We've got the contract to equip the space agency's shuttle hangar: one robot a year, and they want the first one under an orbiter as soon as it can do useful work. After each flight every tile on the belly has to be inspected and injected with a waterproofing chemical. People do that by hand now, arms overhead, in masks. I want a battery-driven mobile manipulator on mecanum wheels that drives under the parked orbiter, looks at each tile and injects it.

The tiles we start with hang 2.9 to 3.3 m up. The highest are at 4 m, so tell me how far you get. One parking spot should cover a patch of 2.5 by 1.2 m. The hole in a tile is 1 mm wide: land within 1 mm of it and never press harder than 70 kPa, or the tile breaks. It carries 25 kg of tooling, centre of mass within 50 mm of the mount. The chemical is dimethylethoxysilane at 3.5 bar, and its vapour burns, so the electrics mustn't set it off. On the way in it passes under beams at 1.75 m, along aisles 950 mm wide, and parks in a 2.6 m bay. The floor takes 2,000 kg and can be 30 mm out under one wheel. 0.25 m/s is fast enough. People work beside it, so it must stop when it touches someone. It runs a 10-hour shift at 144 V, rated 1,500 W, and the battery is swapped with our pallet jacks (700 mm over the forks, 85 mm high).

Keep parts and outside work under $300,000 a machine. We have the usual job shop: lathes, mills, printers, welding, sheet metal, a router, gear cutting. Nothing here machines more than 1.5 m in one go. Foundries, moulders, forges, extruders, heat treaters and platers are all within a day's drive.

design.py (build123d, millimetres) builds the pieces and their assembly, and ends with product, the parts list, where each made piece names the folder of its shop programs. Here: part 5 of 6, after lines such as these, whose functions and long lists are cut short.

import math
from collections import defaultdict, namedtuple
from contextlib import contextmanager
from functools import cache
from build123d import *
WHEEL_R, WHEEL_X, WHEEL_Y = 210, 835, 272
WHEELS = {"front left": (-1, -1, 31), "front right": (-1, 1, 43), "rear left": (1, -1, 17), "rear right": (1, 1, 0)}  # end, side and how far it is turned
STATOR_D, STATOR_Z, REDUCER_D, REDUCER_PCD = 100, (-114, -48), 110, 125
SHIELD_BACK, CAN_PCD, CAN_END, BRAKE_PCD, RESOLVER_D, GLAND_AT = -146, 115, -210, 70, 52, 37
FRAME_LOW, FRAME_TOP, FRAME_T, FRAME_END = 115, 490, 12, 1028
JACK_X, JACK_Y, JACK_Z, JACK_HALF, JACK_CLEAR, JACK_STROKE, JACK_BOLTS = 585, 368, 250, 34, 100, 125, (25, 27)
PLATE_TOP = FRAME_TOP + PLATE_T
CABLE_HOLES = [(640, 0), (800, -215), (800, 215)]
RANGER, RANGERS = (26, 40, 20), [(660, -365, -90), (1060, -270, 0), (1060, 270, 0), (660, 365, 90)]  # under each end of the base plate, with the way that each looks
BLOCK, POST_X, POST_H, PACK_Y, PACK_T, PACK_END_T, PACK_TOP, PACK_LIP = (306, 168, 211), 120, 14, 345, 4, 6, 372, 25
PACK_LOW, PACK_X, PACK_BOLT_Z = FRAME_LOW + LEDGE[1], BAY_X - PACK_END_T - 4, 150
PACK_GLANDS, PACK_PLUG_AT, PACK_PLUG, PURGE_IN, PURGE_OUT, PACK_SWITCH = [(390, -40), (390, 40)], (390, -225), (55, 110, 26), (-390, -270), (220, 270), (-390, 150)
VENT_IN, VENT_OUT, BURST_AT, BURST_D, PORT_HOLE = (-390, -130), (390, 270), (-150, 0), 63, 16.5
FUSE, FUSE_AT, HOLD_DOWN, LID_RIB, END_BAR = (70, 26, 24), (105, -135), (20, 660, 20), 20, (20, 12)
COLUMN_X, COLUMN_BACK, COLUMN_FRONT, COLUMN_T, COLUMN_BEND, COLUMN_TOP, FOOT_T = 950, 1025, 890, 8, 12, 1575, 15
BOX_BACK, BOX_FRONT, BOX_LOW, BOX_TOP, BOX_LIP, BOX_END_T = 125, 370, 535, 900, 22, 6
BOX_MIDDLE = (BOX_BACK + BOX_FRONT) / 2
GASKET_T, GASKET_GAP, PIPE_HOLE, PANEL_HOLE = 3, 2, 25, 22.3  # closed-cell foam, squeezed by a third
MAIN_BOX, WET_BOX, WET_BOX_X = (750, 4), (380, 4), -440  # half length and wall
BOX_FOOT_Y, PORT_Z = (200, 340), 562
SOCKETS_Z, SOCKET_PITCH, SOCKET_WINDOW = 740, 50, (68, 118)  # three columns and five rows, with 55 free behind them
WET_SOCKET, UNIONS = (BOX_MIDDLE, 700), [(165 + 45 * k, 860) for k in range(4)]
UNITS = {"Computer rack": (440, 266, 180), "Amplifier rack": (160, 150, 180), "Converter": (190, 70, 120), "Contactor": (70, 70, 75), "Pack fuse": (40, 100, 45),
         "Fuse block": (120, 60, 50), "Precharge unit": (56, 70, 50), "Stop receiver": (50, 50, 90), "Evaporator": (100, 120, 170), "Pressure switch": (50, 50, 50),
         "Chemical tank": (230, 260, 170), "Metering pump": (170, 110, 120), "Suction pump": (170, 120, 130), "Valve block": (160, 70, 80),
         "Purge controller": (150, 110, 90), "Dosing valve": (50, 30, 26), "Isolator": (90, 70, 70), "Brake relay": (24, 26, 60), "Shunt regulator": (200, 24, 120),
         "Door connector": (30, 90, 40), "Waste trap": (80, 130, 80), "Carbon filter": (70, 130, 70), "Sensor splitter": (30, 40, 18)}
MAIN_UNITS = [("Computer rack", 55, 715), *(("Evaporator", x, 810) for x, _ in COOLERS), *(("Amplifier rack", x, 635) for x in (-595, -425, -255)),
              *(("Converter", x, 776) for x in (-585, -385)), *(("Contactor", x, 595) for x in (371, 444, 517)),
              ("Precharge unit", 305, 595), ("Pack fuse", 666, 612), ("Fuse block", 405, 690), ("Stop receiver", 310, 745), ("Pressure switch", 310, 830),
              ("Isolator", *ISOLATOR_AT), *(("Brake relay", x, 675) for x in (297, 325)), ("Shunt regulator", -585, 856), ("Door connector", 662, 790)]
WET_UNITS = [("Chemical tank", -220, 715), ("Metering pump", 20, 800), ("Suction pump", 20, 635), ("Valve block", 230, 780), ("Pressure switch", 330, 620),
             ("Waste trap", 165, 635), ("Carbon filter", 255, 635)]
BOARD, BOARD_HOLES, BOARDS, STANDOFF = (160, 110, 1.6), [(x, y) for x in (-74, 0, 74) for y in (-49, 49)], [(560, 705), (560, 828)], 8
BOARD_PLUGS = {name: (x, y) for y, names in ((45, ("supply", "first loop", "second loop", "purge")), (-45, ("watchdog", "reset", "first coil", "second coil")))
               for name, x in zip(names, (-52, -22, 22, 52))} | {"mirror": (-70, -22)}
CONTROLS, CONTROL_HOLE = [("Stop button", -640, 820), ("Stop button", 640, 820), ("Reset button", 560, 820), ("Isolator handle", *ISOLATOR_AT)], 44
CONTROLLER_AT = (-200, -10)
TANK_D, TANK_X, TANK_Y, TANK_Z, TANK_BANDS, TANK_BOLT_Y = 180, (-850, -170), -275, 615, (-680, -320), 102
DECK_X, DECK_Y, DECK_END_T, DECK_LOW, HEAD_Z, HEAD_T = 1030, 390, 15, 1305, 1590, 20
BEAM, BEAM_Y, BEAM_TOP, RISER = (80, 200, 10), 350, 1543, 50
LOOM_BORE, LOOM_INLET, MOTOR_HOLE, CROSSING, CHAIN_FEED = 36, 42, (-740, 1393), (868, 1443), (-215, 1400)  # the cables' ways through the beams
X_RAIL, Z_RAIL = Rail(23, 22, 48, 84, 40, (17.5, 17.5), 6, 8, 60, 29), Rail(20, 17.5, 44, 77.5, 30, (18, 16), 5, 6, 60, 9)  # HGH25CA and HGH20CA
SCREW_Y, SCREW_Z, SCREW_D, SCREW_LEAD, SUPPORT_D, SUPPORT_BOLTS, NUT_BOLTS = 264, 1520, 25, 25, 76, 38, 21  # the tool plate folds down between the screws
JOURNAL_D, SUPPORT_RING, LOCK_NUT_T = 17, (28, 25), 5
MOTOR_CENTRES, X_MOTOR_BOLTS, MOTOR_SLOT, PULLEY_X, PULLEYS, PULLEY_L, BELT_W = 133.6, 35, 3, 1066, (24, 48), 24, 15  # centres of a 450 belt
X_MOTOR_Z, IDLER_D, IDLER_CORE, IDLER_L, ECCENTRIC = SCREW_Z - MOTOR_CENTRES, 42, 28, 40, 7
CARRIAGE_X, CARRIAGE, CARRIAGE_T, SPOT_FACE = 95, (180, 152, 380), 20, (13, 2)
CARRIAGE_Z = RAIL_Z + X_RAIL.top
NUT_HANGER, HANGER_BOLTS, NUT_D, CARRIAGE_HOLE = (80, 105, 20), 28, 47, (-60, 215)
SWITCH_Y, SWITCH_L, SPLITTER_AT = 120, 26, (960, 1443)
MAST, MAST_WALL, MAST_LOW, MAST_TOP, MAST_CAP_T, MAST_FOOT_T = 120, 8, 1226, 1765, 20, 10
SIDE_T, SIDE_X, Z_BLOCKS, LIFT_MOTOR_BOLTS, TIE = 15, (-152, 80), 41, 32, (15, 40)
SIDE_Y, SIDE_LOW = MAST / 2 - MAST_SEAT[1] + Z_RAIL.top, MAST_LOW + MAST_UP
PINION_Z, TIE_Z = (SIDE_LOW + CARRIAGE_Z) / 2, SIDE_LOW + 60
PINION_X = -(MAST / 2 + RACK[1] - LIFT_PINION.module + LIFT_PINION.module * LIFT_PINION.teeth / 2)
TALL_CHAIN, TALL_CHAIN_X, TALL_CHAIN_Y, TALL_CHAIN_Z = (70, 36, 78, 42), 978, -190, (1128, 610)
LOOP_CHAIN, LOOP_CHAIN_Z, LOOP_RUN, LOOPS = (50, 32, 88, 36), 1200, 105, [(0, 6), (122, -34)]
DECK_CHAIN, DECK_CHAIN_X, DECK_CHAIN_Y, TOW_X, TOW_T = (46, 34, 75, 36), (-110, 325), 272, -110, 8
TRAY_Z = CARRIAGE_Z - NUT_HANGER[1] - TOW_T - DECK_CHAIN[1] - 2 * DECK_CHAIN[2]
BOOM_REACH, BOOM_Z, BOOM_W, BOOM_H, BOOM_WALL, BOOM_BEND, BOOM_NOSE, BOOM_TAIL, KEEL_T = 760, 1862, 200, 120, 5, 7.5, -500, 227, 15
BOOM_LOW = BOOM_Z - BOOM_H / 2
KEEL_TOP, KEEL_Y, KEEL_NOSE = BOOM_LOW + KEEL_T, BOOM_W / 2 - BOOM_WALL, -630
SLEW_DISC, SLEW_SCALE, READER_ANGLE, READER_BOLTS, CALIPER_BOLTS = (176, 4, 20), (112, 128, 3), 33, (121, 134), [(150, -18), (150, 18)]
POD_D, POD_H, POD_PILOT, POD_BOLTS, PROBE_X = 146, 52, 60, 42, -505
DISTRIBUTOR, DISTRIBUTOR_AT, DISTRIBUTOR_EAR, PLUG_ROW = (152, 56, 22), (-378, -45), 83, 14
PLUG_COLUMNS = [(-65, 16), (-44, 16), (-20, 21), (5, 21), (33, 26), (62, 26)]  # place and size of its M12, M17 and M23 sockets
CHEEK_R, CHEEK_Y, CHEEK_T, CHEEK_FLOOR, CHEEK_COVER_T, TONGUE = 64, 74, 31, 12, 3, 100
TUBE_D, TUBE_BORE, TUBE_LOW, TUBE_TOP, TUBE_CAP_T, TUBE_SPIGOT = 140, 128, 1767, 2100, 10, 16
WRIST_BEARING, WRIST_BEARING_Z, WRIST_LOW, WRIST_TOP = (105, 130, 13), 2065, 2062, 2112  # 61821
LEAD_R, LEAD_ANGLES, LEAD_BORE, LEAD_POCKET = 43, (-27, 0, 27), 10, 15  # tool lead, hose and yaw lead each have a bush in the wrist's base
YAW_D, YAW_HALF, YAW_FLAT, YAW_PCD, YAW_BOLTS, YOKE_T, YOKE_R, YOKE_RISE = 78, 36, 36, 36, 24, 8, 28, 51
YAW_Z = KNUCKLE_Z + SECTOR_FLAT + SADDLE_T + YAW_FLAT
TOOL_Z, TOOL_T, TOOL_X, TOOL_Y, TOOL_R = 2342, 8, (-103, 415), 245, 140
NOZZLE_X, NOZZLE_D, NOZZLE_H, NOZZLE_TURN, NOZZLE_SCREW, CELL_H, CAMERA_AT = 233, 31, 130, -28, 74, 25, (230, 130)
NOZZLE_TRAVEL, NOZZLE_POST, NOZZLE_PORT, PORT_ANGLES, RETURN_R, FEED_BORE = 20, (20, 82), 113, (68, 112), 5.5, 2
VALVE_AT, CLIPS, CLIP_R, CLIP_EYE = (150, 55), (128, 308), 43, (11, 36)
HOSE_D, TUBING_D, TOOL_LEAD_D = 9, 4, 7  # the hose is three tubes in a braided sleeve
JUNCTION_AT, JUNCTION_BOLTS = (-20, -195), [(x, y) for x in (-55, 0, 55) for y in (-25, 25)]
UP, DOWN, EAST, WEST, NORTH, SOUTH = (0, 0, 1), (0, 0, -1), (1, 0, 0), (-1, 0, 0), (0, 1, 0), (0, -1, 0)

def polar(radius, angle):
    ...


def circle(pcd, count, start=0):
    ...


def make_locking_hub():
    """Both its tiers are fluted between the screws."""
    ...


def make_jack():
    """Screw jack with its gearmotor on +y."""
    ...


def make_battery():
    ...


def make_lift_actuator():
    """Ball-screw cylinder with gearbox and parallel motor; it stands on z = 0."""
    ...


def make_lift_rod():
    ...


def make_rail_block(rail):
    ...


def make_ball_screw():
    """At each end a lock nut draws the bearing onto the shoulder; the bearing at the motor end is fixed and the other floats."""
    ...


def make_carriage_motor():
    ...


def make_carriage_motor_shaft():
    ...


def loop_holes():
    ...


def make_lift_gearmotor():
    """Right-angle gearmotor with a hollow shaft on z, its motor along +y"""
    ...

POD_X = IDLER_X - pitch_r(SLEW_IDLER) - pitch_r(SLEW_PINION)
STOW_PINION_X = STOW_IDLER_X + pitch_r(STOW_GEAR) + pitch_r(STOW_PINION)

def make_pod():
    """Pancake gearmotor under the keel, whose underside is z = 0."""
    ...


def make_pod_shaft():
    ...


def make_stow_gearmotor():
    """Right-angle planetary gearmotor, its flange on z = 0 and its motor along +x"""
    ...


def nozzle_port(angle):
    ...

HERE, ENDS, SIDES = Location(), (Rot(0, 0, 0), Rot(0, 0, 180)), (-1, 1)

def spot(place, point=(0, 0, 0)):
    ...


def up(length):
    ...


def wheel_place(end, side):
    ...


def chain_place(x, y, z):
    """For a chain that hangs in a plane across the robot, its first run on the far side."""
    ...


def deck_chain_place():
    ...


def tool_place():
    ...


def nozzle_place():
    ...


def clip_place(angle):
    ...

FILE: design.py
# ---------------------------------------------------------------- cables and hoses
# Each cable has all the cores of its drive, a screen and a core that bonds the metal at its ends. The clear and the blue ones are hoses

# The main box's sockets as (end, column, row); each takes one lead.
SOCKETS = {"plus": (1, -1, 0), "minus": (1, 1, 0), "limits": (1, 1, 1), "wet power": (1, -1, 3), "mast": (1, 0, 3), "carriage": (1, 1, 3),
           "wrist trunk": (1, -1, 4), "boom trunk": (1, 0, 4), "signal trunk": (1, 1, 4),
           "pack switch": (-1, -1, 0), ("ranging", -1): (-1, 1, 0), ("ranging", 1): (-1, 1, 1), "wet signal": (-1, -1, 3), "permit": (-1, 0, 3), "scanner": (-1, 1, 3), "aerial": (-1, 1, 4)}
SOCKETS |= {(name, end): (end, column, row) for end in SIDES for name, column, row in (("bumper", 0, 0), ("near wheel", -1, 1), ("far wheel", 0, 1), ("near jack", -1, 2), ("far jack", 0, 2), ("lift", 1, 2))}
NEAR_FAR = {-1: "near", 1: "far"}


def on(body, *points, at=HERE):
    return [(body, Vector(*spot(at, point))) for point in points]


def cable(d, *runs, finish="black rubber"):
    """Straight legs between corners, each rounded as widely as its legs allow, up to eight diameters."""
    bodies, points = zip(*(corner for run in runs for corner in run))
    legs = [b - a for a, b in zip(points, points[1:])]
    ways = [leg.normalized() for leg in legs]
    turns = [0, *(math.tan(math.radians(a.get_angle(b)) / 2) for a, b in zip(ways, ways[1:])), 0]
    room = [leg.length / max(a + b, 1e-6) for leg, a, b in zip(legs, turns, turns[1:])]
    stations = [(bodies[0], points[0], ways[0])]
    for k in range(1, len(legs)):
        reach = turns[k] * min(room[k - 1], room[k], 8 * d)
        for point, way in ((points[k] - ways[k - 1] * reach, ways[k - 1]), (points[k] + ways[k] * reach, ways[k])):
            stations += [(bodies[k], point, way)] * ((point - stations[-1][1]).length > 2 and (point - points[-1]).length > 2)
    stations.append((bodies[-1], points[-1], ways[-1]))
    return {"d": d, "finish": finish, "through": [[body, [round(c, 1) for c in point], [round(c, 3) for c in way]] for body, point, way in stations]}


def alongside(corners, across, a, b=0):
    """Corners that keep the same place in a bundle as it bends: at the start a along across."""
    bodies, points = zip(*corners)
    ways = [(q - p).normalized() for p, q in zip(points, points[1:])]
    offset, found = Vector(across) * a + ways[0].cross(Vector(across)) * b, []
    for body, point, before, after in zip(bodies, points, [ways[0], *ways], [*ways, ways[-1]]):
        mitre = offset - before * (offset.dot(before + after) / before.dot(before + after))
        offset = mitre - after * mitre.dot(after)
        found.append((body, point + mitre))
    return found

def socket_at(name, depth):
    """A point on a socket's axis, so far out from the end of the box."""
    end, column, row = SOCKETS[name]
    return end * (MAIN_BOX[0] + BOX_END_T + depth), BOX_MIDDLE + SOCKET_PITCH * column, SOCKETS_Z + SOCKET_PITCH * (row - 2)


def socket(name):
    """Out of a socket of the main box and round to the gap between the boxes."""
    column = SOCKETS[name][1]
    x, _, z = corner = socket_at(name, 74 + 15 * column)
    return on("base", socket_at(name, 24), corner, (x, 90 - 15 * column, z))


def through_chain(size, runs, at, across, first, second):
    """Along the middle of an energy chain, from the end of its first run to that of its second."""
    r = size[2]
    bend = [(*polar(r / math.cos(math.radians(15)), angle), across) for angle in range(195, 360, 30)]
    return on(first, (-r, runs[0], across), *bend[:3], at=at) + on(second, *bend[3:], (r, runs[1], across), at=at)


def pack_cables():
    tops = PACK_LOW + PACK_T + BLOCK[2] + POST_H
    posts = [(way * (i * BLOCK[0] + s * POST_X), j * BLOCK[1] / 2, tops) for j, way in ((-3, -1), (-1, 1), (1, -1), (3, 1)) for i in (-1, 0, 1) for s in SIDES]
    links, (u, v) = list(zip(posts[1::2], posts[2::2])), FUSE_AT
    (before, after), half = links.pop(4), FUSE[0] / 2
    links += [(before, (u - half - 30, before[1], tops), (u - half - 30, v, tops), (u - half, v, tops)), (after, (after[0], v, tops), (u + half, v, tops))]
    found, lid = [cable(8, on("base", *way)) for way in links], PACK_TOP + GASKET_GAP + PACK_T
    for (x, y), post, s, name, colour in zip(PACK_GLANDS, (posts[0], posts[-1]), SIDES, ("minus", "plus"), ("black rubber", "red rubber")):
        pole, v, z = PACK_PLUG_AT[0] - 12 * s, PACK_PLUG_AT[1], lid + PACK_PLUG[2] / 2
        found.append(cable(9, on("base", post, (x + 15, s * 190, post[2] + 2), (x + 10, s * 130, 346), (x, y, 346), (x, y, 372), (x, y, 398), (x, y, 428), (pole, y - 60, 428), (pole, v + 80, z), (pole, v + PACK_PLUG[1] / 2, z)), finish=colour))
        back, turn = pole + 62, v - 100 - 11 * s
        found.append(cable(10, on("base", (pole, v - PACK_PLUG[1] / 2, z), (pole, turn, z), (back, turn, 404 + 12 * s), (back - 4, 14 * s, 412), (622, 14 * s, 412), (622, 14 * s, 590)),
                           socket(name)[::-1], finish=colour))
    (x, y), (u, v) = VENT_OUT, PACK_PLUG_AT
    found.append(cable(4, on("base", (x - 18, y, lid + 12), (u - 55, y, lid + 12), (u - 55, v, lid + 12), (u - PACK_PLUG[0] / 2, v, lid + 12))))
    return found + [cable(4, on("base", (*PACK_SWITCH, lid + 26), (*PACK_SWITCH, 422), (-440, 12, 422), (-618, 8, 422), (-618, 8, 580)), socket("pack switch")[::-1])]


def base_cables():
    found, (hole, _), (x, y) = [], CABLE_HOLES[0], CABLE_HOLES[2]
    for end, side, _ in WHEELS.values():
        within = lambda *points: on("base" if end > 0 else "rocker", *points, at=wheel_place(end, side))
        gland, name = within(*((0, GLAND_AT, z) for z in (SHIELD_BACK - 28, CAN_END - 20, CAN_END - 55))), (f"{NEAR_FAR[side]} wheel", end)
        found += [cable(5, within((0, 40, -172), (0, 44.4, -162), (0, 44.4, -132), (0, 42, STATOR_Z[0]))), cable(4, within((0, 33, -174), (0, 27, -177), (0, 21, -180)))]
        if end > 0:
            way = on("base", (hole + 18, side * 12, WHEEL_R - side * GLAND_AT), (hole + 18, side * 14, 600)) + socket(name)[::-1]
        else:
            way = on("base", (-768, side * 14, WHEEL_R - side * GLAND_AT), (-765, side * 50, 365), (-625, side * 70, 356), (-625, side * 190, 356), (-x + 6, side * y, 450), (-x + 6, side * y, 536))
            way += on("base", (-775, -110, 545), (-770, 20, 640)) + socket(name)[::-1] if side < 0 else on("base", (-875, 235, 600), socket_at(name, 120), socket_at(name, 24))
        found.append(cable(10, gland, way))
        jack = ((JACK_X, 194, JACK_Z), (JACK_X, 170, JACK_Z), (619, 174, 348), (619, 90, 348), (hole, 27, 430), (hole, 27, 620 + 12 * side))
        found.append(cable(7, on("base", *((end * u, side * v, z) for u, v, z in jack)), socket((f"{NEAR_FAR[side]} jack", end))[::-1]))
    for end in SIDES:
        u, *_, z = socket(("lift", end))[-1][1]
        found.append(cable(9, on("base", (u, 0, 650), (u, 0, z)), socket(("lift", end))[1::-1]))
    front = ((-1100, 96, FRAME_TOP), (-1090, 55, 420), (-1040, -150, 405), (-1000, -175, 465), (-x - 7, -y, 465), (-x - 7, -y, 536), (-790, -110, 545), (-790, 50, 600))
    rear = ((776, -402, FRAME_TOP), (620, -395, 440), (545, -345, 480), (545, -215, 470), (628, -200, 343), (628, -90, 343), (hole, 0, 420), (hole, 0, 590))
    found += [cable(8, on("base", *way), socket(("bumper", end))[::-1]) for way, end in zip((front, rear), SIDES)]
    # The wet box has its signals at the front end and its power at the rear.
    near, far, (v, z) = -WET_BOX_X - WET_BOX[0] - BOX_END_T, -WET_BOX_X + WET_BOX[0] + BOX_END_T, WET_SOCKET
    found.append(cable(7, socket("wet signal"), on("base", (-450, 60, 780), (-5, 60, 760), (-5, -v, z), (near - 13, -v, z))))
    found.append(cable(7, socket("wet power"), on("base", (875, -110, 740), (875, -v, z), (far + 13, -v, z))))
    return found + ranging_cables() + purge_hoses()


def ranging_cables():
    """At each end one lead goes from sensor to sensor and on to the main box."""
    z, (_, y) = FRAME_TOP - RANGER[2] / 2, CABLE_HOLES[2]
    (u, v, _), (p, q, _) = RANGERS[:2]
    half, back = RANGER[1] / 2, RANGER[0] / 2
    hops = [((u + half, s * v, z), (p - 50, s * v, z), (p - 50, s * q, z), (p - back, s * q, z)) for s in SIDES] + [((p, q + half, z), (p, -q - half, z))]
    found = [cable(4, on("base", *hop, at=end)) for end in ENDS for hop in hops]
    front = ((-u, -v - back, z), (-u, 300, z - 15), (-CABLE_HOLES[2][0] - 8, y + 4, z - 15), (-CABLE_HOLES[2][0] - 8, y + 4, 530), (-905, 230, 560), socket_at(("ranging", -1), 135))
    rear = ((u, -v - back, z), (u, 230, z), (612, 200, 357), (612, 100, 357), (652, -8, 420), (652, -8, 665), (300, 30, 690), (-740, 30, 690))
    return found + [cable(4, on("base", *front, socket_at(("ranging", -1), 24))), cable(4, on("base", *rear), socket(("ranging", 1))[::-1])]


def purge_hoses():
    """A hose of 8 flushes each enclosure, and a tube of 4 brings the proof of its flow back from the relief valve."""
    (u, v), (w, h, d), z = CONTROLLER_AT, UNITS["Purge controller"], 548
    west, east, top, lid, (y, _) = u - w / 2, u + w / 2, PLATE_TOP + d, PACK_TOP + GASKET_GAP + PACK_T, UNIONS[2]
    near, far, main = -WET_BOX_X - WET_BOX[0] - BOX_END_T, -WET_BOX_X + WET_BOX[0] + BOX_END_T, MAIN_BOX[0] + BOX_END_T
    wide = [((-100, TANK_Y + 30, TANK_Z), (-100, -190, TANK_Z), (u + 40, -110, top + 45), (u + 40, v, top + 45), (u + 40, v, top)),
            ((east, v - 35, PORT_Z), (0, v - 35, PORT_Z), (0, -BOX_MIDDLE, PORT_Z), (near - 16, -BOX_MIDDLE, PORT_Z)),
            ((west, v + 40, z), (-330, v + 40, z), (-400, 100, z), (-main - 42, 100, PORT_Z), (-main - 42, BOX_MIDDLE, PORT_Z), (-main - 16, BOX_MIDDLE, PORT_Z)),
            ((west, v - 20, z), (-560, v - 20, z), (-620, -8, z), (-620, -8, 410), (-440, -14, 410), (PURGE_IN[0], -90, 426), (*PURGE_IN, 426), (*PURGE_IN, lid + 16))]
    thin = [((-75, TANK_Y, TANK_Z), (-25, TANK_Y, TANK_Z), (-25, -y, UNIONS[2][1]), (near - 16, -y, UNIONS[2][1])),
            ((east, v + 40, z), (-60, v + 40, z), (0, 112, z), (main + 12, 112, z), (main + 12, BOX_MIDDLE - 60, PORT_Z), (main + 12, BOX_MIDDLE - 15, PORT_Z)),
            ((east, v, 535), (20, v, 535), (80, -112, 535), (far + 12, -112, 535), (far + 12, 60 - BOX_MIDDLE, PORT_Z), (far + 12, 15 - BOX_MIDDLE, PORT_Z)),
            ((west, v - 35, 535), (-560, v - 35, 535), (-630, 17, 535), (-630, 17, 398), (-440, 30, 398), (PURGE_OUT[0], 120, lid + 12), (PURGE_OUT[0], PURGE_OUT[1] - 15, lid + 12))]
    permit = cable(5, on("base", (u - 40, v, top), (u - 40, v, 720), (-450, 40, 770), (-760, 40, 790)), socket("permit")[::-1])
    return [cable(d, on("base", *way), finish="blue plastic") for d, ways in ((8, wide), (4, thin)) for way in ways] + [permit]


def main_box_cables():
    """Jumpers rise from the fronts of the units into lanes along the door."""
    def front(k, u=0, v=0):
        unit, x, z = MAIN_UNITS[k]
        return x + u, BOX_BACK + MAIN_BOX[1] + UNITS[unit][2], z + v

    def jumper(d, a, b, lane):
        return d, a, (a[0], lane, a[2]), (b[0], lane, b[2]), b

    def to_socket(d, a, name, lane=0):
        (end, column, _), (_, y, z) = SOCKETS[name], socket_at(name, 0)
        lane, turn = lane or 340 + 9 * column, end * (706 + 9 * column)
        return d, a, (a[0], lane, a[2]), *[(0.65 * a[0] + 0.35 * turn, lane, z)] * (abs(turn - a[0]) > 250), (turn, lane, z), (turn, y, z), socket_at(name, -14)

    def board(k, name):
        (x, z), (u, v) = BOARDS[k], BOARD_PLUGS[name]
        return x - u, BOX_BACK + STANDOFF + 2, z + v

    def behind_door(k, u):
        return CONTROLS[k][1] + u, BOX_FRONT + GASKET_GAP + MAIN_BOX[1] - 45, CONTROLS[k][2]

    (computer, near_fan, far_fan, base_rack, deck_rack, arm_rack, first, second, pumps, outer, inner, precharge, fuse, fuses, receiver, purge,
     isolator, first_relay, second_relay, shunt, door) = range(len(MAIN_UNITS))
    racks, ends, (front_stop, rear_stop, reset) = (base_rack, deck_rack, arm_rack), [(name, end) for end in SIDES for name in NEAR_FAR.values()], range(3)
    # 144 V; none of it goes to the door
    runs = [(9, socket_at("plus", -14), (712, 197.5, 640), (666, 240, 652), front(fuse, 0, 42)), (9, socket_at("minus", -14), (690, 297.5, 640), (620, 297.5, 618), front(isolator, 22, 23)),
            jumper(9, front(fuse, 8, -40), front(isolator, 12, -24), 232), jumper(12, front(isolator, -14, -8), front(inner, -10, -8), 248),
            jumper(12, front(inner, 12, -24), front(outer, 8, -24), 270), jumper(12, front(outer, -14, -4), front(precharge, 12, -4), 250),
            (12, front(precharge, -12, -20), (293, 350, 575), (-215, 350, 585), front(arm_rack, 40, -50)),
            *(jumper(10, front(a, -40, -50), front(b, 40, -50), 345) for a, b in zip(racks[1:], racks)), jumper(6, front(base_rack, -70, 20), front(shunt, -80, 0), 328),
            jumper(6, front(isolator, -32, 24), front(fuses, 45, -18), 268), jumper(4, front(fuse, -12, 30), front(fuses, 30, -18), 226),
            to_socket(4, front(fuses, 15, -18), "permit", 360), to_socket(4, front(isolator, -32, 8), "permit", 354),
            jumper(5, front(fuses, 20, 8), front(second, 60, 15), 348), jumper(5, front(fuses, 32, 8), front(first, 60, 15), 354)]
    # 24 V and the computers' orders to the amplifiers
    runs += [jumper(7, front(second, 80, -20), front(fuses, -45, 20), 362), jumper(7, front(first, 80, -20), front(fuses, -30, 20), 322),
             jumper(6, front(fuses, -45, -18), front(computer, 205, -40), 330), jumper(6, front(fuses, -45, 0), front(arm_rack, 65, 10), 356), jumper(6, front(computer, -205, -60), front(arm_rack, 35, -15), 330),
             *(jumper(8, front(a, -40, -15), front(b, 40, -15), 335) for a, b in zip(racks[1:], racks)), jumper(5, front(fuses, -10, -18), front(pumps, 0, 22), 226),
             jumper(4, front(fuses, -10, 20), front(far_fan, 0, -40), 313), jumper(4, front(fuses, -20, 0), front(near_fan, 25, -40), 367), jumper(4, front(fuses, -52, 10), front(receiver, 0, 12), 236),
             *(jumper(4, front(fuses, 50, 18 * k), board(k, "supply"), 196 + 6 * k) for k in (0, 1)), to_socket(4, front(fuses, 10, 20), "scanner", 366)]
    # The brakes' 24 V runs through both relays; from each a lead goes to its channel of the safe torque off. The limiter is fed by the last contactor and reports to the racks.
    runs += [jumper(5, front(fuses, -30, -6), front(second_relay, 6, 7), 210), jumper(4, front(second_relay, -4, 7), front(first_relay, -4, 7), 204),
             jumper(5, front(first_relay, -6, -2), front(arm_rack, 70, 26), 340), jumper(4, front(first_relay, 5, -1), front(arm_rack, 55, 34), 346), jumper(4, front(second_relay, -5, -1), front(arm_rack, 42, 26), 364),
             jumper(4, front(inner, 0, 14), front(second_relay, 5, -8), 240), jumper(4, front(outer, 12, 14), front(first_relay, 0, -9), 232),
             jumper(4, front(outer, -14, 26), front(precharge, 14, 26), 220), jumper(4, front(precharge, -14, 26), front(arm_rack, 68, -28), 326)]
    # The door's buttons are gathered in one loom, whose loop lets the door come 300 away before its plug is pulled.
    runs += [(5, behind_door(front_stop, 0), (-640, 305, 820), (-590, 305, 830), (-540, 355, 886), (540, 355, 886), (590, 298, 850), (633, 298, 820), behind_door(rear_stop, -7)),
             jumper(4, behind_door(reset, 0), behind_door(rear_stop, -4), 315),
             (7, behind_door(rear_stop, 5), (645, 285, 820), (480, 300, 800), (480, 300, 690), (662, 300, 690), (662, 250, 760), front(door, 0, -30))]
    # Stop circuit
    runs += [jumper(4, board(0, "first loop"), front(door, -8, -15), 190), jumper(4, board(0, "second loop"), front(door, -8, -5), 198),
             *(jumper(4, board(k, "reset"), front(door, -8, 8 + 10 * k), 206 - 20 * k) for k in (0, 1)), jumper(5, front(door, -8, 30), front(receiver), 312),
             to_socket(5, front(door, 8, 5), ("bumper", 1), 270), to_socket(5, front(door, 6, 38), ("bumper", -1), 320),
             jumper(4, board(0, "purge"), front(purge, 10, -12), 324), to_socket(4, front(purge, -10, 12), "pack switch", 367),
             to_socket(4, board(1, "purge"), "wet power", 230), to_socket(3, front(receiver, 14, -12), "aerial", 328), to_socket(4, board(1, "second coil"), "signal trunk", 215),
             *((3, front(computer, 205, 60 + 20 * k), (260, 324, 775 + 20 * k), (470, 324, 760 + 20 * k), (board(k, "watchdog")[0], 240, board(k, "watchdog")[2]), board(k, "watchdog")) for k in (0, 1))]
    runs += [jumper(4, board(k, name), front(contactor, u, 27), lane) for k, name, contactor, u, lane in (
        (0, "first coil", inner, 12, 220), (0, "second coil", outer, 12, 218), (0, "mirror", inner, 0, 234), (1, "first loop", inner, -12, 262), (1, "second loop", outer, 0, 274),
        (1, "first coil", pumps, 12, 286), (1, "mirror", pumps, -12, 292))] + [jumper(4, front(inner, -24, 20), front(outer, 24, 20), 220)]
    # To the sockets; within the box the cores lie bundled, without the cables' jackets.
    outputs = {base_rack: [(f"{name} wheel", end) for name, end in ends] + [("lift", end) for end in SIDES], deck_rack: [(f"{name} jack", end) for name, end in ends] + ["carriage", "mast"]}
    runs += [to_socket(6, front(rack, 26 * k - 65, 60), name) for rack, names in outputs.items() for k, name in enumerate(names)]
    runs += [to_socket(8, front(arm_rack, -60, 60), "wrist trunk", 336), to_socket(8, front(arm_rack, -30, 60), "boom trunk", 346), to_socket(8, front(computer, 180, 120), "signal trunk", 356),
             to_socket(4, front(computer, 180, -20), "limits"), to_socket(6, front(computer, -205, 75), "wet signal"), to_socket(5, front(pumps, 0, -22), "wet power", 309),
             *(to_socket(4, front(computer, -190, 20 + 10 * end), ("ranging", end), 350 + 3 * end) for end in SIDES)]
    return [cable(d, on("base", *way)) for d, *way in runs]


def wet_box_cables():
    """Silane runs from the tank by the metering pump and the valve block to the tool. Nitrogen goes by the valve block to the tool and onto the tank's stock.
    The suction pump draws what is left over through the trap, into which the tank's relief valve also blows, and sends the gas out through the carbon filter."""
    def front(k, u=0, v=0):
        unit, x, z = WET_UNITS[k]
        return u - x - WET_BOX_X, -BOX_BACK - WET_BOX[1] - UNITS[unit][2], z + v

    def jumper(a, b, lane):
        return a, (a[0], -lane, a[2]), (b[0], -lane, b[2]), b

    def inlet(place, depth, b, lane):
        y, z = place
        return (near + depth, -y, z), (near + depth + 22, -y, z), (near + depth + 22, -lane, z), (b[0], -lane, b[2]), b

    def outlet(a, k):
        (y, z), turn, lane = UNIONS[k], far - 52 + 8 * k, 330 + 8 * k
        return a, (a[0], -lane, a[2]), (a[0] + 90, -lane, z), (turn, -lane, z), (turn, -y, z), (far - 18, -y, z)

    tank, metering, suction, valves, purge, trap, carbon = range(len(WET_UNITS))
    near, far, (v, z) = -WET_BOX_X - WET_BOX[0] - BOX_END_T, -WET_BOX_X + WET_BOX[0] + BOX_END_T, WET_SOCKET
    power = lambda b, lane: ((far - 25, -v, z), (far - 42, -v, z), (far - 42, -lane, z), (b[0], -lane, b[2]), b)
    leads = [inlet(WET_SOCKET, 25, front(valves, -65, -20), 275), inlet(WET_SOCKET, 25, front(tank, -60, -20), 325), power(front(metering, -70, -35), 345), power(front(suction, -70, 40), 353), power(front(purge), 361),
             inlet(WET_SOCKET, 25, front(trap, -20, 30), 262)]
    hoses = [*(((near + 18, -y, h), (near + 70, -y, h), (300, -y, 878), (640, -y, 878), (640, -y, front(tank)[2] + UNITS["Chemical tank"][1] / 2)) for y, h in UNIONS[:2]),
             inlet(UNIONS[2], 18, front(valves, -65, 20), 290), jumper(front(tank, -60, 40), front(metering, -42, 0), 316), jumper(front(metering, -70, 0), front(valves, 65, 0), 270),
             jumper(front(valves, 50, -20), front(tank, -60, 70), 322), jumper(front(tank, -40, 100), front(trap, 18, 45), 334), outlet(front(valves, 32, 20), 0), outlet(front(valves, 0, 20), 1),
             outlet(front(trap, 0, 52), 2), outlet(front(trap, 0, -52), 3), jumper(front(trap, 22, 20), front(suction, -70, 0), 275), jumper(front(suction, -42, -30), front(carbon, 0, -40), 290),
             inlet(UNIONS[3], 18, front(carbon, 0, 45), 340)]
    return [cable(4, on("base", *way)) for way in leads] + [cable(4, on("base", *way), finish="clear") for way in hoses]


def arm_cables():
    """Three trunks lie side by side in the chains, and the hose and the other leads in a second layer. The hose's three tubes run unbroken from their unions to the dosing valve."""
    c, tool, x, pivot, top = CARRIAGE_X, tool_place(), TALL_CHAIN_X, CARRIAGE_X - BOOM_REACH, TOOL_Z + TOOL_T
    first, second, lead_d = 5, -5.5, 8
    beam, inner, fixed_y = -TALL_CHAIN_Y + 2 * TALL_CHAIN[2], BEAM_Y - BEAM[0] / 2, TALL_CHAIN_Y

    def rising(a, b, z):
        """Up beside the post, over into the tall chain and through it into the near beam."""
        size, y, crest = (*TALL_CHAIN[:2], TALL_CHAIN[2] + b), fixed_y + b, 1190 - a
        chain = through_chain(size, (0, 0), chain_place(x, fixed_y - TALL_CHAIN[2], TALL_CHAIN_Z[1]), a, "base", "deck")
        over = on("base", (850 + a, y, z - 16 - a), (x - 55 + a, y, z + 4 - a), (x - 55 + a, y, 950), (x - 90 + a, y, 1060), (x - 90 + a, y, crest), (x - a, y, crest))
        return over + chain[1:-1] + on("deck", (x - a, -beam - b, CROSSING[1] - a))

    def crossing(a, b):
        """Over into the far beam, along it, out again and back through the deck chain."""
        (u, z), (v, h), y, low = CROSSING, CHAIN_FEED, BEAM_Y + 16, TRAY_Z + DECK_CHAIN[1] / 2
        way = on("deck", (x, -beam, z), (u, -beam, z), (u, -inner - 2, z), (u, inner + 8, z), (u, y, z), (u - 200, y, z), (v + 200, y, h), (v, y, h), (v, inner + 8, h), (v, DECK_CHAIN_Y, h), (v, DECK_CHAIN_Y, low), (DECK_CHAIN_X[0], DECK_CHAIN_Y, low))
        bend = [(*polar(DECK_CHAIN[2] / math.cos(math.radians(15)), angle), 0) for angle in range(195, 360, 30)]
        way += on("deck", *bend[:3], at=deck_chain_place()) + on("carriage", *bend[3:], at=deck_chain_place())
        (p, q), high = CARRIAGE_HOLE, low + 2 * DECK_CHAIN[2]
        way += on("carriage", (c + TOW_X - 70, DECK_CHAIN_Y, high), (c + TOW_X - 70, q, high + 70), (c + p, q, high + 70), (c + p, q, CARRIAGE_Z + CARRIAGE_T))
        return alongside(way, DOWN, a, b)[1:]

    def looping(k, lane, a, out):
        """Over the carriage, flat under the boom, and down through a loop chain."""
        (u, v), (_, y), low, high = LOOPS[k], loop_holes()[k], CARRIAGE_Z + CARRIAGE_T + 7, CARRIAGE_Z + CARRIAGE_T + 48
        chain = through_chain(LOOP_CHAIN, (0, 0), Pos(c, 0, 0) * chain_place(u, v - LOOP_CHAIN[2], LOOP_CHAIN_Z), a, "mast", "carriage")
        way = on("carriage", (out[0], out[1], high + a * (k == 0)), (c + lane, CARRIAGE_HOLE[1] + (lane - 106), high), (c + lane, 105, low), (c + lane, -95, low))
        return way + on("carriage", *[(c + lane, y - (lane - 106), high)] * (k == 0), (c + u - a, y - a * (k == 0), high), (c + u - a, y, CARRIAGE_Z + CARRIAGE_T)) + chain[-2:0:-1]

    def boom_plug(column, row, rise):
        at = Pos(c + DISTRIBUTOR_AT[0] + PLUG_COLUMNS[column][0], DISTRIBUTOR_AT[1] + row * PLUG_ROW, KEEL_TOP + DISTRIBUTOR[2])
        return on("boom", up(0), up(rise), at=at)

    def reaching(lift, bore):
        """Through the near cheek, one above another, and aslant through its trunnion; bore is where a lead enters that and where it leaves it."""
        z, gap, (u, v) = BOOM_Z + lift, CHEEK_Y + CHEEK_T - 4.7, bore[:2]
        return on("boom", (c - 555, -50, z), (pivot + STOW_PINION_X - 28, -gap, z), (pivot + 70, -gap, z), (pivot + u, -gap, BOOM_Z + v))

    def rolling(lift, bore, k, stop):
        """Into the tube, where the leads lie one within another in a loop that rolls along the wall through a full turn of the wrist."""
        r, middle, bend, nose, start = TUBE_BORE / 2 - 4.7, 1962, 24.5 + 8.7 * k, 105, -104 + 9 * k
        wall = lambda angle, z: (*polar(r, angle), z)
        turn = [wall(nose + math.degrees(bend * math.sin(a) / r), middle - bend * math.cos(a)) for a in (math.radians(30 * j) for j in range(7))]
        corner = [wall(start + math.degrees(27 * (1 - math.cos(a)) / r), middle - bend - 27 + 27 * math.sin(a)) for a in (math.radians(30 * j) for j in range(k // 2, 4))]
        way = on("link", (bore[2], -r, BOOM_Z + bore[3]), *corner, *(wall(a, middle - bend) for a in range(start + 45, nose - 10, 15)), *turn[:3], at=Pos(pivot, 0, 0))
        return reaching(lift, bore) + way + on("cradle", *turn[3:], *(wall(a, middle + bend) for a in range(nose - 15, stop, -15)), at=Pos(pivot, 0, 0))

    def threading(lift, bore, k, angle):
        """On through a bush in the wrist's base."""
        return rolling(lift, bore, k, angle + 30) + on("cradle", (*polar(55, angle + 4), 1987 + 8.7 * k), *((*polar(LEAD_R, angle), z) for z in (WRIST_LOW - 14, WRIST_TOP - LEAD_POCKET - 4, WRIST_TOP + 8)), at=tool)

    def coiling(angle, lift, y, clip):
        """More than one loose turn round the wrist, inside the boot, which leaves the slack for pitch and yaw; then through the notch, up the neck and through a clip."""
        notch, low, (u, z) = YAW_Z + YOKE_RISE - 6 + lift, WRIST_TOP + 14 + lift, CLIP_EYE
        coil = [(("cradle", "knuckle", "tool")[(a > 120) + (a > 330)], (*polar(61, a), low + (notch - 14 - low) * (a - 40) / 350)) for a in range(40, 400, 25)]
        way = on("cradle", *[(*polar(57, angle + 32), low - 2)] * (angle < 0), at=tool) + [corner for body, point in coil for corner in on(body, point, at=tool)]
        way += on("tool", (34, 50, notch - 6), (0, 52, notch), (0, y, notch), (0, y, TOOL_Z - 25), (y, 0, TOOL_Z), (y, 0, top + z), at=tool)
        return way + on("tool", (-8, u, z), (24, u, z), at=clip_place(clip))

    found, crest = [], KEEL_TOP + 84
    for name, d, a, plug in (("wrist trunk", 11, -11, (5, -1)), ("boom trunk", 10, 0, (4, 1)), ("signal trunk", 11, 11, (5, 1))):
        way, y, (end, turn) = crossing(a, first), LOOPS[0][1] - 2, boom_plug(*plug, crest - KEEL_TOP - DISTRIBUTOR[2])
        mast = on("mast", (c - a, y, 1400), (c, 1.1 * a, 1700), (c, 1.1 * a, 1840)) + on("boom", (c, 1.1 * a, crest), (c - 190, DISTRIBUTOR_AT[1] + 1.3 * a, crest))
        found.append(cable(d, socket(name)[:2], rising(a, first, socket_at(name, 0)[2]), way, looping(0, 106 + 1.1 * a, a, tuple(way[-1][1])), mast, [turn, end]))
    found.append(cable(9, socket("carriage")[:2], rising(10, second, socket_at("carriage", 0)[2]),
                       on("deck", (CROSSING[0], -BEAM_Y - 16, 1405), (MOTOR_HOLE[0], -BEAM_Y - 4, MOTOR_HOLE[1]), (MOTOR_HOLE[0], -SCREW_Y, X_MOTOR_Z), (-835, -SCREW_Y, X_MOTOR_Z))))
    motor, way = (c + PINION_X - 38, SIDE_Y + SIDE_T + 45, PINION_Z - 160), crossing(-10, second)[:-4]
    _, y, z = way[-1][1]
    found.append(cable(9, socket("mast")[:2], rising(-10, second, socket_at("mast", 0)[2]), way,
                       on("carriage", (c + TOW_X - 28, y, z), (c + TOW_X - 115, 200, z - 30), (motor[0] - 50, *motor[1:]), motor)))
    (u, z), face = SPLITTER_AT, UNITS["Sensor splitter"][2] - inner
    found.append(cable(5, socket("limits")[:2], rising(17.5, second, socket_at("limits", 0)[2]), crossing(10, second)[:2],
                       on("deck", (CROSSING[0] + second, -255, z - 10), (u, -255, z - 12), (u, face, z - 12))))
    for end in SIDES:
        p = end * (COLUMN_FRONT - 10)
        along = [(p, -inner + 3, 1480), (u - 200, -inner + 3, 1480), (u - 50, face + 25, 1480)] if end < 0 else [(p, face + 45, 1480)]
        found.append(cable(4, on("deck", (p, end * SWITCH_Y, HEAD_Z + 1), (p, end * SWITCH_Y, 1480), *along, (u + 7 * end, face + 35 + 10 * end, z + 10), (u + 7 * end, face, z + 10))))
    # The sleeve of the hose ends short of the unions and of the valve, where its three tubes part.
    far, valve, (u, v), way = -WET_BOX_X + WET_BOX[0] + BOX_END_T + 16, tool * Pos(*VALVE_AT, top + 13), LOOPS[1], crossing(0, second)
    sleeve_end = rising(0, second, 895)[1:]
    p, q, h = sleeve_end[0][1]
    for (y, z), (i, j) in zip(UNIONS, circle(1.16 * TUBING_D, 3, 90)):
        found.append(cable(TUBING_D, on("base", (far, -y, z), (far + 22, -y, z), (p + i, q + j, z + 18), (p + i, q + j, h)), finish="clear"))
        found.append(cable(TUBING_D, on("tool", (-70, j, i), (-58, j, i), (-38, 3.5 * (j + i / 2), 0), (-25, 3.5 * (j + i / 2), 0), at=valve), finish="clear"))
    into_mast = on("mast", (c + u + 14, v, 1320), (c + u + 22, v, 1365), (c + 86, v + 4, 1365), (c + 86, v + 4, MAST_LOW + 34), (c + 14, v + 4, MAST_LOW + 34), (c - 20, -22, 1420), (c - 10.5, 0, 1720), (c - 10.5, 0, 1840))
    over_boom = on("boom", (c - 10.5, 0, crest - 11), (c - 100, 0, crest - 11), (c - 220, 0, crest + 6), (c - 340, -8, crest + 8), (c - 470, -45, crest + 2))
    found.append(cable(HOSE_D, sleeve_end, way, looping(1, 131, -14, tuple(way[-1][1])), into_mast, over_boom, threading(18, (15, 10, -12, -4), 3, LEAD_ANGLES[1]), coiling(LEAD_ANGLES[1], 0, -4.2, CLIPS[0]),
                       on("tool", (-55, 115, top + 6), (20, 125, top + 6), (20, VALVE_AT[1], top + 13), at=tool), on("tool", (-70, 0, 0), at=valve), finish="clear"))
    for angle, y in zip(PORT_ANGLES, (7, -7)):
        port = nozzle_place() * nozzle_port(angle)
        found.append(cable(TUBING_D, on("tool", (25, -y, 0), (42, -y, 0), at=valve), on("tool", (-100, 0, 0), at=port * Pos(200, 0, 34)), on("nozzle", up(34), up(12), at=port), finish="clear"))
    (u, v), lane = JUNCTION_AT, lambda y, z: on("boom", (c - 480, y, z))
    return found + [
        cable(lead_d, boom_plug(3, 1, 36), on("boom", (c - 318, -8, 1880), (c - 318, 40, BOOM_Z + 8), (c - 358, 40, BOOM_Z + 8))),
        cable(lead_d, boom_plug(4, -1, 42), on("boom", (c - 310, -80, 1881), (c + POD_X, -60, 1881), (c + POD_X, -55, BOOM_LOW))),
        cable(4, boom_plug(1, -1, 72), on("boom", (c - 340, -84, 1911), (c + 50, -84, 1905), (c + 115, -70, 1870), (c + 115, -26, 1860))),
        cable(4, boom_plug(1, 1, 72), on("boom", (c - 400, 30, 1911), (c - 200, 72, 1908), (c + 60, 80, 1905)), on("boom", (104, 40, 1857), (104, 8, 1857), at=Pos(c, 0, 0) * Rot(0, 0, READER_ANGLE))),
        cable(4, boom_plug(0, 1, 16), on("boom", (c + PROBE_X, -31, 1855), (c + PROBE_X, -14, 1832), (c + PROBE_X, 0, KEEL_TOP - 1))),
        cable(lead_d, boom_plug(2, -1, 30), on("boom", (c - 440, -45, 1869)), lane(-45, 1850), reaching(-17, (5, -14)),
              on("link", (-5, -59, BOOM_Z - 2), (-12, -56, 1818), (-37, -46, 1800), (-50, -24, 1798), (-44, -12, 1798), at=Pos(pivot, 0, 0))),
        cable(lead_d, boom_plug(2, 1, 40), lane(-36, 1872), rolling(-8.5, (-4, -7, -15, -7), 0, 40), on("cradle", (50, 12, 1990), at=tool), on("push drive", (34, -6, 2020), at=tool)),
        cable(lead_d, boom_plug(3, -1, 52), on("boom", (c - 420, -45, 1891)), lane(-54, 1884), threading(8.5, (-6, 0, -10, 4), 1, LEAD_ANGLES[2]),
              on("cradle", (28, 34, 2140), at=tool), on("knuckle", (-30, 42, 2158), (-30, 42, 2196), (-2, 32, 2213), at=tool)),
        cable(TOOL_LEAD_D, boom_plug(0, -1, 24), lane(-60, 1863), threading(0, (12, -2, -13, -3), 2, LEAD_ANGLES[0]), coiling(LEAD_ANGLES[0], 8.5, 5, CLIPS[1]),
              on("tool", (60, -95, top + 22), (u + 30, -115, top + 4), (u + 30, v + 32, top + 4), at=tool)),
        *(cable(4, on("tool", (u + k, v + 32, top + 4), (u + k, v + 60, top + 4), *way, at=tool)) for k, way in (
            (55, [(160, 0, top + 10), (NOZZLE_X - 25, 0, top + 10)]), (47, [(VALVE_AT[0], -20, top + 13), (VALVE_AT[0], VALVE_AT[1] - 15, top + 13)]),
            (39, [(95, -20, top + 3), (100, 100, top + 3), (CAMERA_AT[0] - 25, 90, top + 15), (CAMERA_AT[0] - 25, CAMERA_AT[1] - 22, top + 15)])))]


def cables():
    return pack_cables() + base_cables() + main_box_cables() + wet_box_cables() + arm_cables()


# ---------------------------------------------------------------- materials and bought units

STEEL, ALLOY, BRONZE, ALUMINIUM, SHEET, RUBBER = "mild steel S235", "alloy steel 42CrMo4", "phosphor bronze", "aluminium 6061-T6", "aluminium 5052-H32", "rubber NBR"
CASE_STEEL = "case-hardening steel 16MnCr5"
WHITE, PALE, GREY, DARK, BLACK, ANODISED = "#eceee9 plastic", "#d5d8d6 paint", "#8a9094 paint", "#2b2e30 paint", "#17191b paint", "#1c1e20 anodised aluminium"

LIFTER = "ball-screw linear actuator with motor, brake and absolute encoder, 144 V 4 A, 5 kN, stroke 1000"
WHEEL_MOTOR = "frameless brushless motor 100 x 50, 144 V 3.5 A, 1.2 N m"
JACK = "self-locking screw jack with gear motor, 144 V 2 A, 5 kN, stroke 125"
REDUCER, BRAKE, LOCKING_HUB = "two-stage cycloidal reducer 225:1, 600 N m, flange with three pin holes", "spring-applied brake 24 V 11 W, 4 N m", "manual locking hub, six splines"
DECK_GUIDE, MAST_GUIDE = "linear guide size 25, rail 1760 with two blocks", "linear guide size 20, rail 535 with two blocks"
BALL_SCREW, SUPPORT = "ball screw 25 x 25 with flanged nut", "flanged fixed bearing unit for a ball screw, bore 17"
FLOATING = "flanged floating bearing unit for a ball screw, bore 17, free by 2 each way"
TENSIONER = "eccentric belt tensioner with a ball-bearing roller 42 x 16, throw 7"
X_MOTOR = "brushless servo motor with brake and multi-turn absolute encoder, 144 V 4 A, 2.8 N m"
Z_MOTOR = "right-angle servo gear motor with brake and multi-turn absolute encoder, 144 V 4 A, 72 N m"
SLEW_MOTOR = "pancake servo gear motor with brake and multi-turn absolute encoder, 144 V 2 A, 56 N m"
STOW_MOTOR = "right-angle planetary servo gear motor with brake and multi-turn absolute encoder, 144 V 1.5 A, 112 N m"
SLEW_RING = "crossed roller bearing RU124, 80 x 165 x 22"
ROLL_DRIVE = "strain wave servo actuator size 25 with brake and multi-turn absolute encoder, 144 V 2 A, 87 N m"
YAW_DRIVE = "strain wave servo actuator size 20 with two output flanges, brake and encoder, 144 V 1.5 A, 52 N m"
PUSH_DRIVE = "roller-screw cylinder with parallel servo gear motor, brake and encoder, 144 V 1.5 A, 6.5 kN"
STOP = "emergency stop button 22 mm with two break contacts, 24 V 2 A"


def made(material, finish="aluminium"):
    return {"material": material, "finish": finish}


def thread(d, pitch, z0, z1, male=True, at=(0, 0)):
    return {"male": male, "d": d, "pitch": pitch, "from": [*at, z0], "to": [*at, z1]}


def bought(name, finish, grams=None, tapped_as=None, **more):
    """tapped_as gives the piece whose tapped holes are listed as its threads."""
    return {"bought": name, "finish": finish} | ({"grams": grams} if grams else {}) | ({"tapped_as": tapped_as} if tapped_as else {}) | more


PIECES = {
    "Bulkhead": made(STEEL, GREY),
    "Bay rail": made(STEEL, GREY),
    "Upright": made(STEEL, GREY),
    "Jack bracket": made(STEEL, GREY),
    "Ledge": made(STEEL, GREY),
    "Wheel spine": made(STEEL, GREY),
    "Rocker spine": made(STEEL, GREY),
    "Shelf": made(STEEL, GREY),
    "Saddle": made(STEEL, GREY),
    "Hanger": made(STEEL, GREY),
    "Rocker cheek": made(STEEL, GREY),
    "Rocker web": made(STEEL, GREY),
    "Pivot bush": made(BRONZE, "bronze"),
    "Pivot pin": made(ALLOY, "steel"),
    "Pivot shim": bought("shim ring DIN 988 35 x 45 x 2, from a set in steps of 0.1", "steel", 10),
    "Base plate": made(ALUMINIUM, BLACK),
    "Bumper": bought("pressure-sensitive safety edge 20 x 20 with two break contacts, 24 V 1 A", "black rubber", 900, material="rubber EPDM"),
    "Cover post": made(ALUMINIUM),
    "Lid post": made(ALUMINIUM),
    "Lift actuator": bought(LIFTER, "#d8c060 paint", 17000, make_lift_actuator),
    "Lift rod": bought(LIFTER, "chrome", 5000, make_lift_rod),
    "Column foot": made(STEEL, PALE),
    "Column": made(STEEL, PALE),
    "Chain post": made(STEEL, PALE),
    "Guide plate": made(ALUMINIUM),
    "Guide shim": bought("laminated steel shim 110 x 40 x 1, two holes of 11", "steel", 33),
    "Guide bush": made(BRONZE, "bronze"),
    "Guide shaft": made("hardened shaft steel", "steel"),
    "Skirt": made("ABS", WHITE),
    "Cowl": made("ABS", WHITE),
    "Near cover": made("ABS", WHITE),
    "Far cover": made("ABS", WHITE),
    "Centre lid": made("ABS", WHITE),
    "Hood lip": made("ABS", WHITE),
    "Hood": made("ABS", WHITE),
    "Battery panel": made("ABS", WHITE),
    "Skirt stud": made("ABS", WHITE),
    "Cowl stud": made("ABS", WHITE),
    "Lip magnet": bought("MAGNET 18x10", "nickel"),
    "Top magnet": bought("MAGNET 18x9", "nickel"),
    "Right hub": made("aluminium A356", DARK),
    "Left hub": made("aluminium A356", DARK),
    "Tread": made("rubber", "#7d7866 rubber"),
    "Roller core": made(ALUMINIUM),
    "Roller bearing": bought("needle and thrust bearing NKX 17", "steel", 53),
    "Roller axle": made(ALLOY, "blackened steel"),
    "Axle nut": bought("all-metal self-locking thin nut M16", "blackened steel", 18, threads=[thread(16, 2, 0, 8, False)]),
    "Face disc": made(ALUMINIUM),
    "Locking hub": bought(LOCKING_HUB, "chrome", 1500, make_locking_hub),
    "Locking dial": bought(LOCKING_HUB, "#b8402c paint", 60),
    "Spindle": made("steel C45", "blackened steel"),
    "Motor shaft": made("steel C45", "steel"),
    "End shield": made(ALUMINIUM),
    "Motor can": made(ALUMINIUM),
    "Wheel stator": bought(WHEEL_MOTOR, "copper", 1900),
    "Wheel rotor": bought(WHEEL_MOTOR, "steel", 800),
    "Brake": bought(BRAKE, "blackened steel", 700),
    "Brake disc": bought(BRAKE, "steel", 90),
    "Resolver stator": bought("frameless resolver size 21, stator", "steel", 150),
    "Resolver rotor": bought("frameless resolver size 21, rotor", "steel", 60),
    "Reducer": bought(REDUCER, "steel", 3000),
    "Reducer input": bought(REDUCER, "steel", 250),
    "Reducer output": bought(REDUCER, "steel", 1500),
    "Lip seal": bought("radial lip seal 150 x 180 x 12", "black rubber", 150, material="rubber NBR"),
    "Motor bearing inner ring": bought("BEARING 6002", "steel"),
    "Motor bearing outer ring": bought("BEARING 6002", "steel"),
    "Pinion bearing inner ring": bought("BEARING 6004", "steel"),
    "Pinion bearing outer ring": bought("BEARING 6004", "steel"),
    "Wheel bearing inner ring": bought("ball bearing 61828-2RS, 140 x 175 x 18", "steel", 350),
    "Wheel bearing outer ring": bought("ball bearing 61828-2RS, 140 x 175 x 18", "steel", 500),
    "Stow bearing inner ring": bought("ball bearing 61812-2RS, 60 x 78 x 10", "steel", 45),
    "Stow bearing outer ring": bought("ball bearing 61812-2RS, 60 x 78 x 10", "steel", 65),
    "Wrist bearing inner ring": bought("ball bearing 61821-2RS, 105 x 130 x 13", "steel", 130),
    "Wrist bearing outer ring": bought("ball bearing 61821-2RS, 105 x 130 x 13", "steel", 180),
    "Gland": bought("cable gland M16x1.5 for cables of 10", "black plastic", 12, threads=[thread(16, 1.5, 0, -8)]),
    "Gland nut": bought("lock nut M16x1.5", "black plastic", 2, threads=[thread(16, 1.5, 5, 0, False)]),
    "Jack": bought(JACK, "#2f5a48 paint", 4500, make_jack),
    "Jack screw": bought(JACK, "blackened steel", 800),
    "Pack tray": made(STEEL, GREY),
    "Pack end": made(STEEL, GREY),
    "Pack lid": made(STEEL, GREY),
    "End bar": made(STEEL, GREY),
    "Lid rib": made(STEEL, GREY),
    "Pack gasket": made("foam", "black foam"),
    "Hold-down": made("foam", "dark grey foam"),
    "Battery": bought("gel lead-acid block 12 V 104 Ah, 306 x 168 x 211, M8 terminals", "grey plastic", 32000, make_battery),
    "Box foot": made(ALUMINIUM),
    "Box end": made(SHEET),
    "Wet box end": made(SHEET),
    "Door bar": made(ALUMINIUM),
    "Cooler pad": made(ALUMINIUM),
    "Main box shell": made(SHEET),
    "Main box door": made(SHEET),
    "Main box gasket": made("foam", "black foam"),
    "Wet box shell": made(SHEET),
    "Wet box door": made(SHEET),
    "Wet box gasket": made("foam", "black foam"),
    "Socket plate": bought("sealed bulkhead plate with fifteen keyed circular sockets of up to 19 poles, 250 V, two of 150 A and thirteen of 40 A", "aluminium", 1400),
    "Front socket plate": bought("sealed bulkhead plate with fourteen keyed circular sockets, 250 V 40 A, and a threaded coaxial one", "aluminium", 1400,
                                 threads=[thread(26, 1.5, 24, 12, at=(-SOCKET_PITCH, 2 * SOCKET_PITCH))]),
    "Aerial": bought("stub aerial for the radio pendant, with coupling nut M26x1.5", "black plastic", 45, threads=[thread(26, 1.5, -8, 0, False)]),
    "Standoff": bought("STANDOFF M3x8", "steel"),
    "Safety board": made("FR4", "green plastic"),
    "Stop button": bought(STOP, "#c0281e plastic", 70, threads=[thread(22, 1.5, 0, -14)]),
    "Button nut": bought("ring nut M22x1.5", "black plastic", 4, threads=[thread(22, 1.5, 6, 0, False)]),
    "Reset button": bought("push button 22 mm with two make contacts, 24 V 2 A", "#2850a0 plastic", 45, threads=[thread(22, 1.5, 0, -14)]),
    "Wet box socket": bought("sealed keyed panel socket 22 mm, 24 V 10 A", "black plastic", 40, threads=[thread(22, 1.5, 0, -14)]),
    "Isolator": bought("two-pole DC main switch with extension shaft and 144 V undervoltage release, 250 V 125 A", "grey plastic", 800),
    "Isolator handle": bought("sealed lockable door-coupling handle M22x1.5 for a square shaft of 8", "#c0281e plastic", 40, threads=[thread(22, 1.5, 0, -14)]),
    "Brake relay": bought("force-guided relay with two make contacts of 16 A and one break contact, coil 24 V 1 W", "grey plastic", 80),
    "Shunt regulator": bought("shunt regulator with braking resistor, 300 W, clamps at 170 V and empties the cut-off bus in 5 s", "aluminium", 1100),
    "Door connector": bought("keyed twelve-pole connector with terminals, both halves, 24 V 2 A", "grey plastic", 120),
    "Bulkhead union": bought("bulkhead union M12x1 for 4 mm tube, stainless with FKM seals", "stainless steel", 25, threads=[thread(12, 1, 0, -8)]),
    "Fill coupling": bought("dry-break bulkhead coupling M12x1, stainless with FKM seals", "stainless steel", 25, threads=[thread(12, 1, 0, -8)]),
    "Computer rack": bought("VME rack with four computers, servo and vision cards, 24 V 250 W", "aluminium", 12000),
    "Amplifier rack": bought("rack of six brushless servo amplifiers with two-channel safe torque off and separately fed brake outputs, 144 V 15 A peak each", "dark grey paint", 4500),
    "Converter": bought("DC-DC converter 144 V to 24 V 500 W", "black paint", 2000),
    "Contactor": bought("sealed two-pole DC contactor with mirror and auxiliary contacts, 200 V 100 A, coil 24 V 7 W", "black plastic", 600),
    "Pack fuse": bought("DC fuse 250 V 80 A in its holder", "grey plastic", 200),
    "Evaporator": bought("finned heat-pipe evaporator with fan 24 V 6 W", "aluminium", 1400),
    "Pressure switch": bought("purge pressure switch 1 mbar with two contacts, 24 V 1 A", "grey plastic", 150),
    "Fuse block": bought("block of ten DC fuses, 250 V 2 to 25 A", "grey plastic", 350),
    "Precharge unit": bought("inrush limiter, 47 ohm, with a bypass relay that closes at 90 per cent of the bus voltage and a ready contact, 200 V 100 A, coil 24 V 5 W", "aluminium", 400),
    "Stop receiver": bought("receiver of a radio pendant with stop and enabling switch, two break contacts, 24 V 3 W", "grey plastic", 250),
    "Purge controller": bought("pneumatic purge controller for three enclosures with regulator, flush valves, flow proof, timer and sealed permit contact, 250 V 1 A", "stainless steel", 3000),
    "Waste trap": bought("stainless liquid trap 0.6 l with level switch, 24 V 1 W", "stainless steel", 700),
    "Carbon filter": bought("activated-carbon exhaust filter 0.5 l with flame arrester", "stainless steel", 600),
    "Range sensor": bought("ultrasonic ranging sensor, field 120 degrees, 1.5 m, with bus in and out, 24 V 0.5 W", "black plastic", 40),
    "Sensor splitter": bought("two-way sensor splitter with keyed M12 sockets, 24 V 2 A", "grey plastic", 45),
    "Dosing valve": bought("dosing valve for silane and nitrogen with a suction port, stainless with FKM seals, 24 V 4 W", "stainless steel", 160),
    "Chemical tank": bought("stainless pressure vessel 8 l with level sensor, nitrogen pad regulator 0.3 bar and relief valve 1 bar", "stainless steel", 5000),
    "Metering pump": bought("piston metering pump 24 V 30 W", "stainless steel", 3000),
    "Suction pump": bought("diaphragm vacuum pump 24 V 40 W", "grey paint", 2800),
    "Valve block": bought("block of five solenoid valves 24 V 4 W", "stainless steel", 1500),
    "Cooler": bought("heat pipe with finned condenser and guarded fan 24 V 12 W", "#17191b paint", 3500),
    "Nitrogen tank": bought("aluminium nitrogen cylinder 13 l with regulator for 3.5 bar", "aluminium", 14000),
    "Tank band": bought("cylinder bracket with clamp strap, 180", "zinc steel", 700),
    "Near beam": made(ALUMINIUM, ANODISED),
    "Far beam": made(ALUMINIUM, ANODISED),
    "Deck end": made(ALUMINIUM, ANODISED),
    "Motor end": made(ALUMINIUM, ANODISED),
    "Riser": made(ALUMINIUM, ANODISED),
    "Head plate": made(ALUMINIUM, ANODISED),
    "Chain tray": made(SHEET, ANODISED),
    "Carriage plate": made(ALUMINIUM, ANODISED),
    "Nut hanger": made(ALUMINIUM, ANODISED),
    "Tow arm": made(ALUMINIUM, ANODISED),
    "Mast": made(ALUMINIUM, ANODISED),
    "Mast cap": made(ALUMINIUM, ANODISED),
    "Mast foot": made(ALUMINIUM, ANODISED),
    "Chain bracket": made(STEEL, BLACK),
    "Near side plate": made(ALUMINIUM, ANODISED),
    "Far side plate": made(ALUMINIUM, ANODISED),
    "Tie bar": made(ALUMINIUM, ANODISED),
    "Hood spacer": made(ALUMINIUM),
    "Buffer": bought("rubber buffer 18 x 10 with stud M6", "black rubber", 8, threads=[thread(6, 1, 0, -10)]),
    "Limit switch": bought("photoelectric limit switch with stud M6, 24 V 1 W", "black plastic", 25, threads=[thread(6, 1, 0, -10)]),
    "Deck rail": bought(DECK_GUIDE, "steel", 5650),
    "Rail bed": bought("steel-filled levelling epoxy resin for machine beds", "dark grey paint", 390, material="resin"),
    "Deck block": bought(DECK_GUIDE, "steel", 510, lambda: make_rail_block(X_RAIL)),
    "Mast rail": bought(MAST_GUIDE, "steel", 1180),
    "Mast block": bought(MAST_GUIDE, "steel", 300, lambda: make_rail_block(Z_RAIL)),
    "Ball screw": bought(BALL_SCREW, "steel", 7500, make_ball_screw, threads=[thread(JOURNAL_D, 1, s * PULLEY_X, s * (DECK_X + SUPPORT_RING[1] - 1)) for s in SIDES]),
    "Ball nut": bought(BALL_SCREW, "steel", 750),
    "Screw support": bought(SUPPORT, "blackened steel", 1100),
    "Support ring": bought(SUPPORT, "steel", 75),
    "Floating support": bought(FLOATING, "blackened steel", 1000),
    "Floating ring": bought(FLOATING, "steel", 75),
    "Lock nut": bought("bearing lock nut KM3, M17x1, with a locking insert", "steel", 13, threads=[thread(JOURNAL_D, 1, 0, LOCK_NUT_T, False)]),
    "Large pulley": bought("timing pulley HTD 5M, 48 teeth, 15 wide", "aluminium", 240),
    "Small pulley": bought("timing pulley HTD 5M, 24 teeth, 15 wide", "aluminium", 55),
    "Link belt": bought("timing belt HTD 1300-5M-15", "black rubber", 76, material="rubber"),
    "Motor belt": bought("timing belt HTD 450-5M-15", "black rubber", 26, material="rubber"),
    "Carriage motor": bought(X_MOTOR, "#17191b paint", 4300, make_carriage_motor),
    "Carriage motor shaft": bought(X_MOTOR, "steel", 160, make_carriage_motor_shaft),
    "Rack": made("steel C45", "steel"),
    "Lift pinion": made(ALLOY, "steel"),
    "Lift gearmotor": bought(Z_MOTOR, "#17191b paint", 5200, make_lift_gearmotor),
    "Lift quill": bought(Z_MOTOR, "steel", 480),
    "Long key": bought("parallel key DIN 6885 A 6 x 6 x 40", "steel", 11),
    "Tall chain": bought("energy chain 70 x 36, radius 78", "#141517 plastic", 730, material="PA6"),
    "Tall chain moving half": bought("energy chain 70 x 36, radius 78", "#141517 plastic", 970, material="PA6"),
    "Loop chain": bought("energy chain 50 x 32, radius 88", "#141517 plastic", 430, material="PA6"),
    "Loop chain moving half": bought("energy chain 50 x 32, radius 88", "#141517 plastic", 200, material="PA6"),
    "Deck chain": bought("energy chain 46 x 34, radius 75", "#141517 plastic", 360, material="PA6"),
    "Deck chain moving half": bought("energy chain 46 x 34, radius 75", "#141517 plastic", 300, material="PA6"),
    "Turret": made(ALUMINIUM),
    "Slew ring outer": bought(SLEW_RING, "steel", 1650),
    "Slew ring inner": bought(SLEW_RING, "steel", 950),
    "Slew gear": made(ALLOY, "steel"),
    "Slew disc": made("steel C45", "steel"),
    "Slew brake": bought("spring-applied caliper brake for a disc of 4, 1.3 kN at the pads, 24 V 15 W", "dark grey paint", 1500),
    "Slew scale": bought("magnetic ring scale 112 x 128, absolute, 19 bit", "blackened steel", 60),
    "Slew reader": bought("absolute encoder read head on its post, 24 V 1 W", "black plastic", 70),
    "Slew idler": made(ALLOY, "steel"),
    "Slew pinion": made(ALLOY, "steel"),
    "Stow gear": made(CASE_STEEL, "steel"),
    "Stow idler": made(CASE_STEEL, "steel"),
    "Stow pinion": made(CASE_STEEL, "steel"),
    "Slew stud": made(ALLOY, "steel"),
    "Stow stud": made(ALLOY, "steel"),
    "Sector": made(ALLOY, "steel"),
    "Foot pin": made(ALLOY, "steel"),
    "Link pin": made(ALLOY, "steel"),
    "Idler bush": made(BRONZE, "bronze"),
    "Stow bush": made(BRONZE, "bronze"),
    "Wrist link": made(BRONZE, "bronze"),
    "Large washer": bought("large washer ISO 7093 M8", "steel", 6),
    "Dowel": bought("ISO2338 6x20", "steel"),
    "Small dowel": bought("ISO2338 4x12", "steel"),
    "E-clip": bought("DIN6799 8", "blackened steel"),
    "Slew gearmotor": bought(SLEW_MOTOR, "#17191b paint", 4200, make_pod),
    "Slew shaft": bought(SLEW_MOTOR, "steel", 350, make_pod_shaft),
    "Stow gearmotor": bought(STOW_MOTOR, "#17191b paint", 5500, make_stow_gearmotor),
    "Stow shaft": bought(STOW_MOTOR, "steel", 270),
    "Distributor": bought("distribution box with four M23, four M17 and four M12 keyed sockets, 250 V 20 A", "grey plastic", 450),
    "Proximity sensor": bought("ultrasonic proximity sensor 24 V 1 W", "black plastic", 90, threads=[thread(16, 1.5, 14, 0)]),
    "Keel": made(ALUMINIUM, ANODISED),
    "Tail plate": made(ALUMINIUM, ANODISED),
    "Gear cheek": made(ALUMINIUM, ANODISED),
    "Cable cheek": made(ALUMINIUM, ANODISED),
    "Boom shell": made(SHEET, ANODISED),
    "Boom side": made(SHEET, ANODISED),
    "Seam strip": made(SHEET, ANODISED),
    "Nose cover": made(SHEET, ANODISED),
    "Cheek cover": made(SHEET, ANODISED),
    "Counterweight": made(STEEL, BLACK),
    "Link tube": made(ALUMINIUM),
    "Trunnion": made(ALUMINIUM),
    "Trunnion cap": made(ALLOY, "steel"),
    "Tube cap": made(ALUMINIUM),
    "Cradle foot": made(ALUMINIUM),
    "Cradle side": made(ALUMINIUM),
    "Wrist base": made(ALUMINIUM),
    "Yaw saddle": made(ALUMINIUM),
    "Yoke": made(ALUMINIUM),
    "Neck": made(ALUMINIUM),
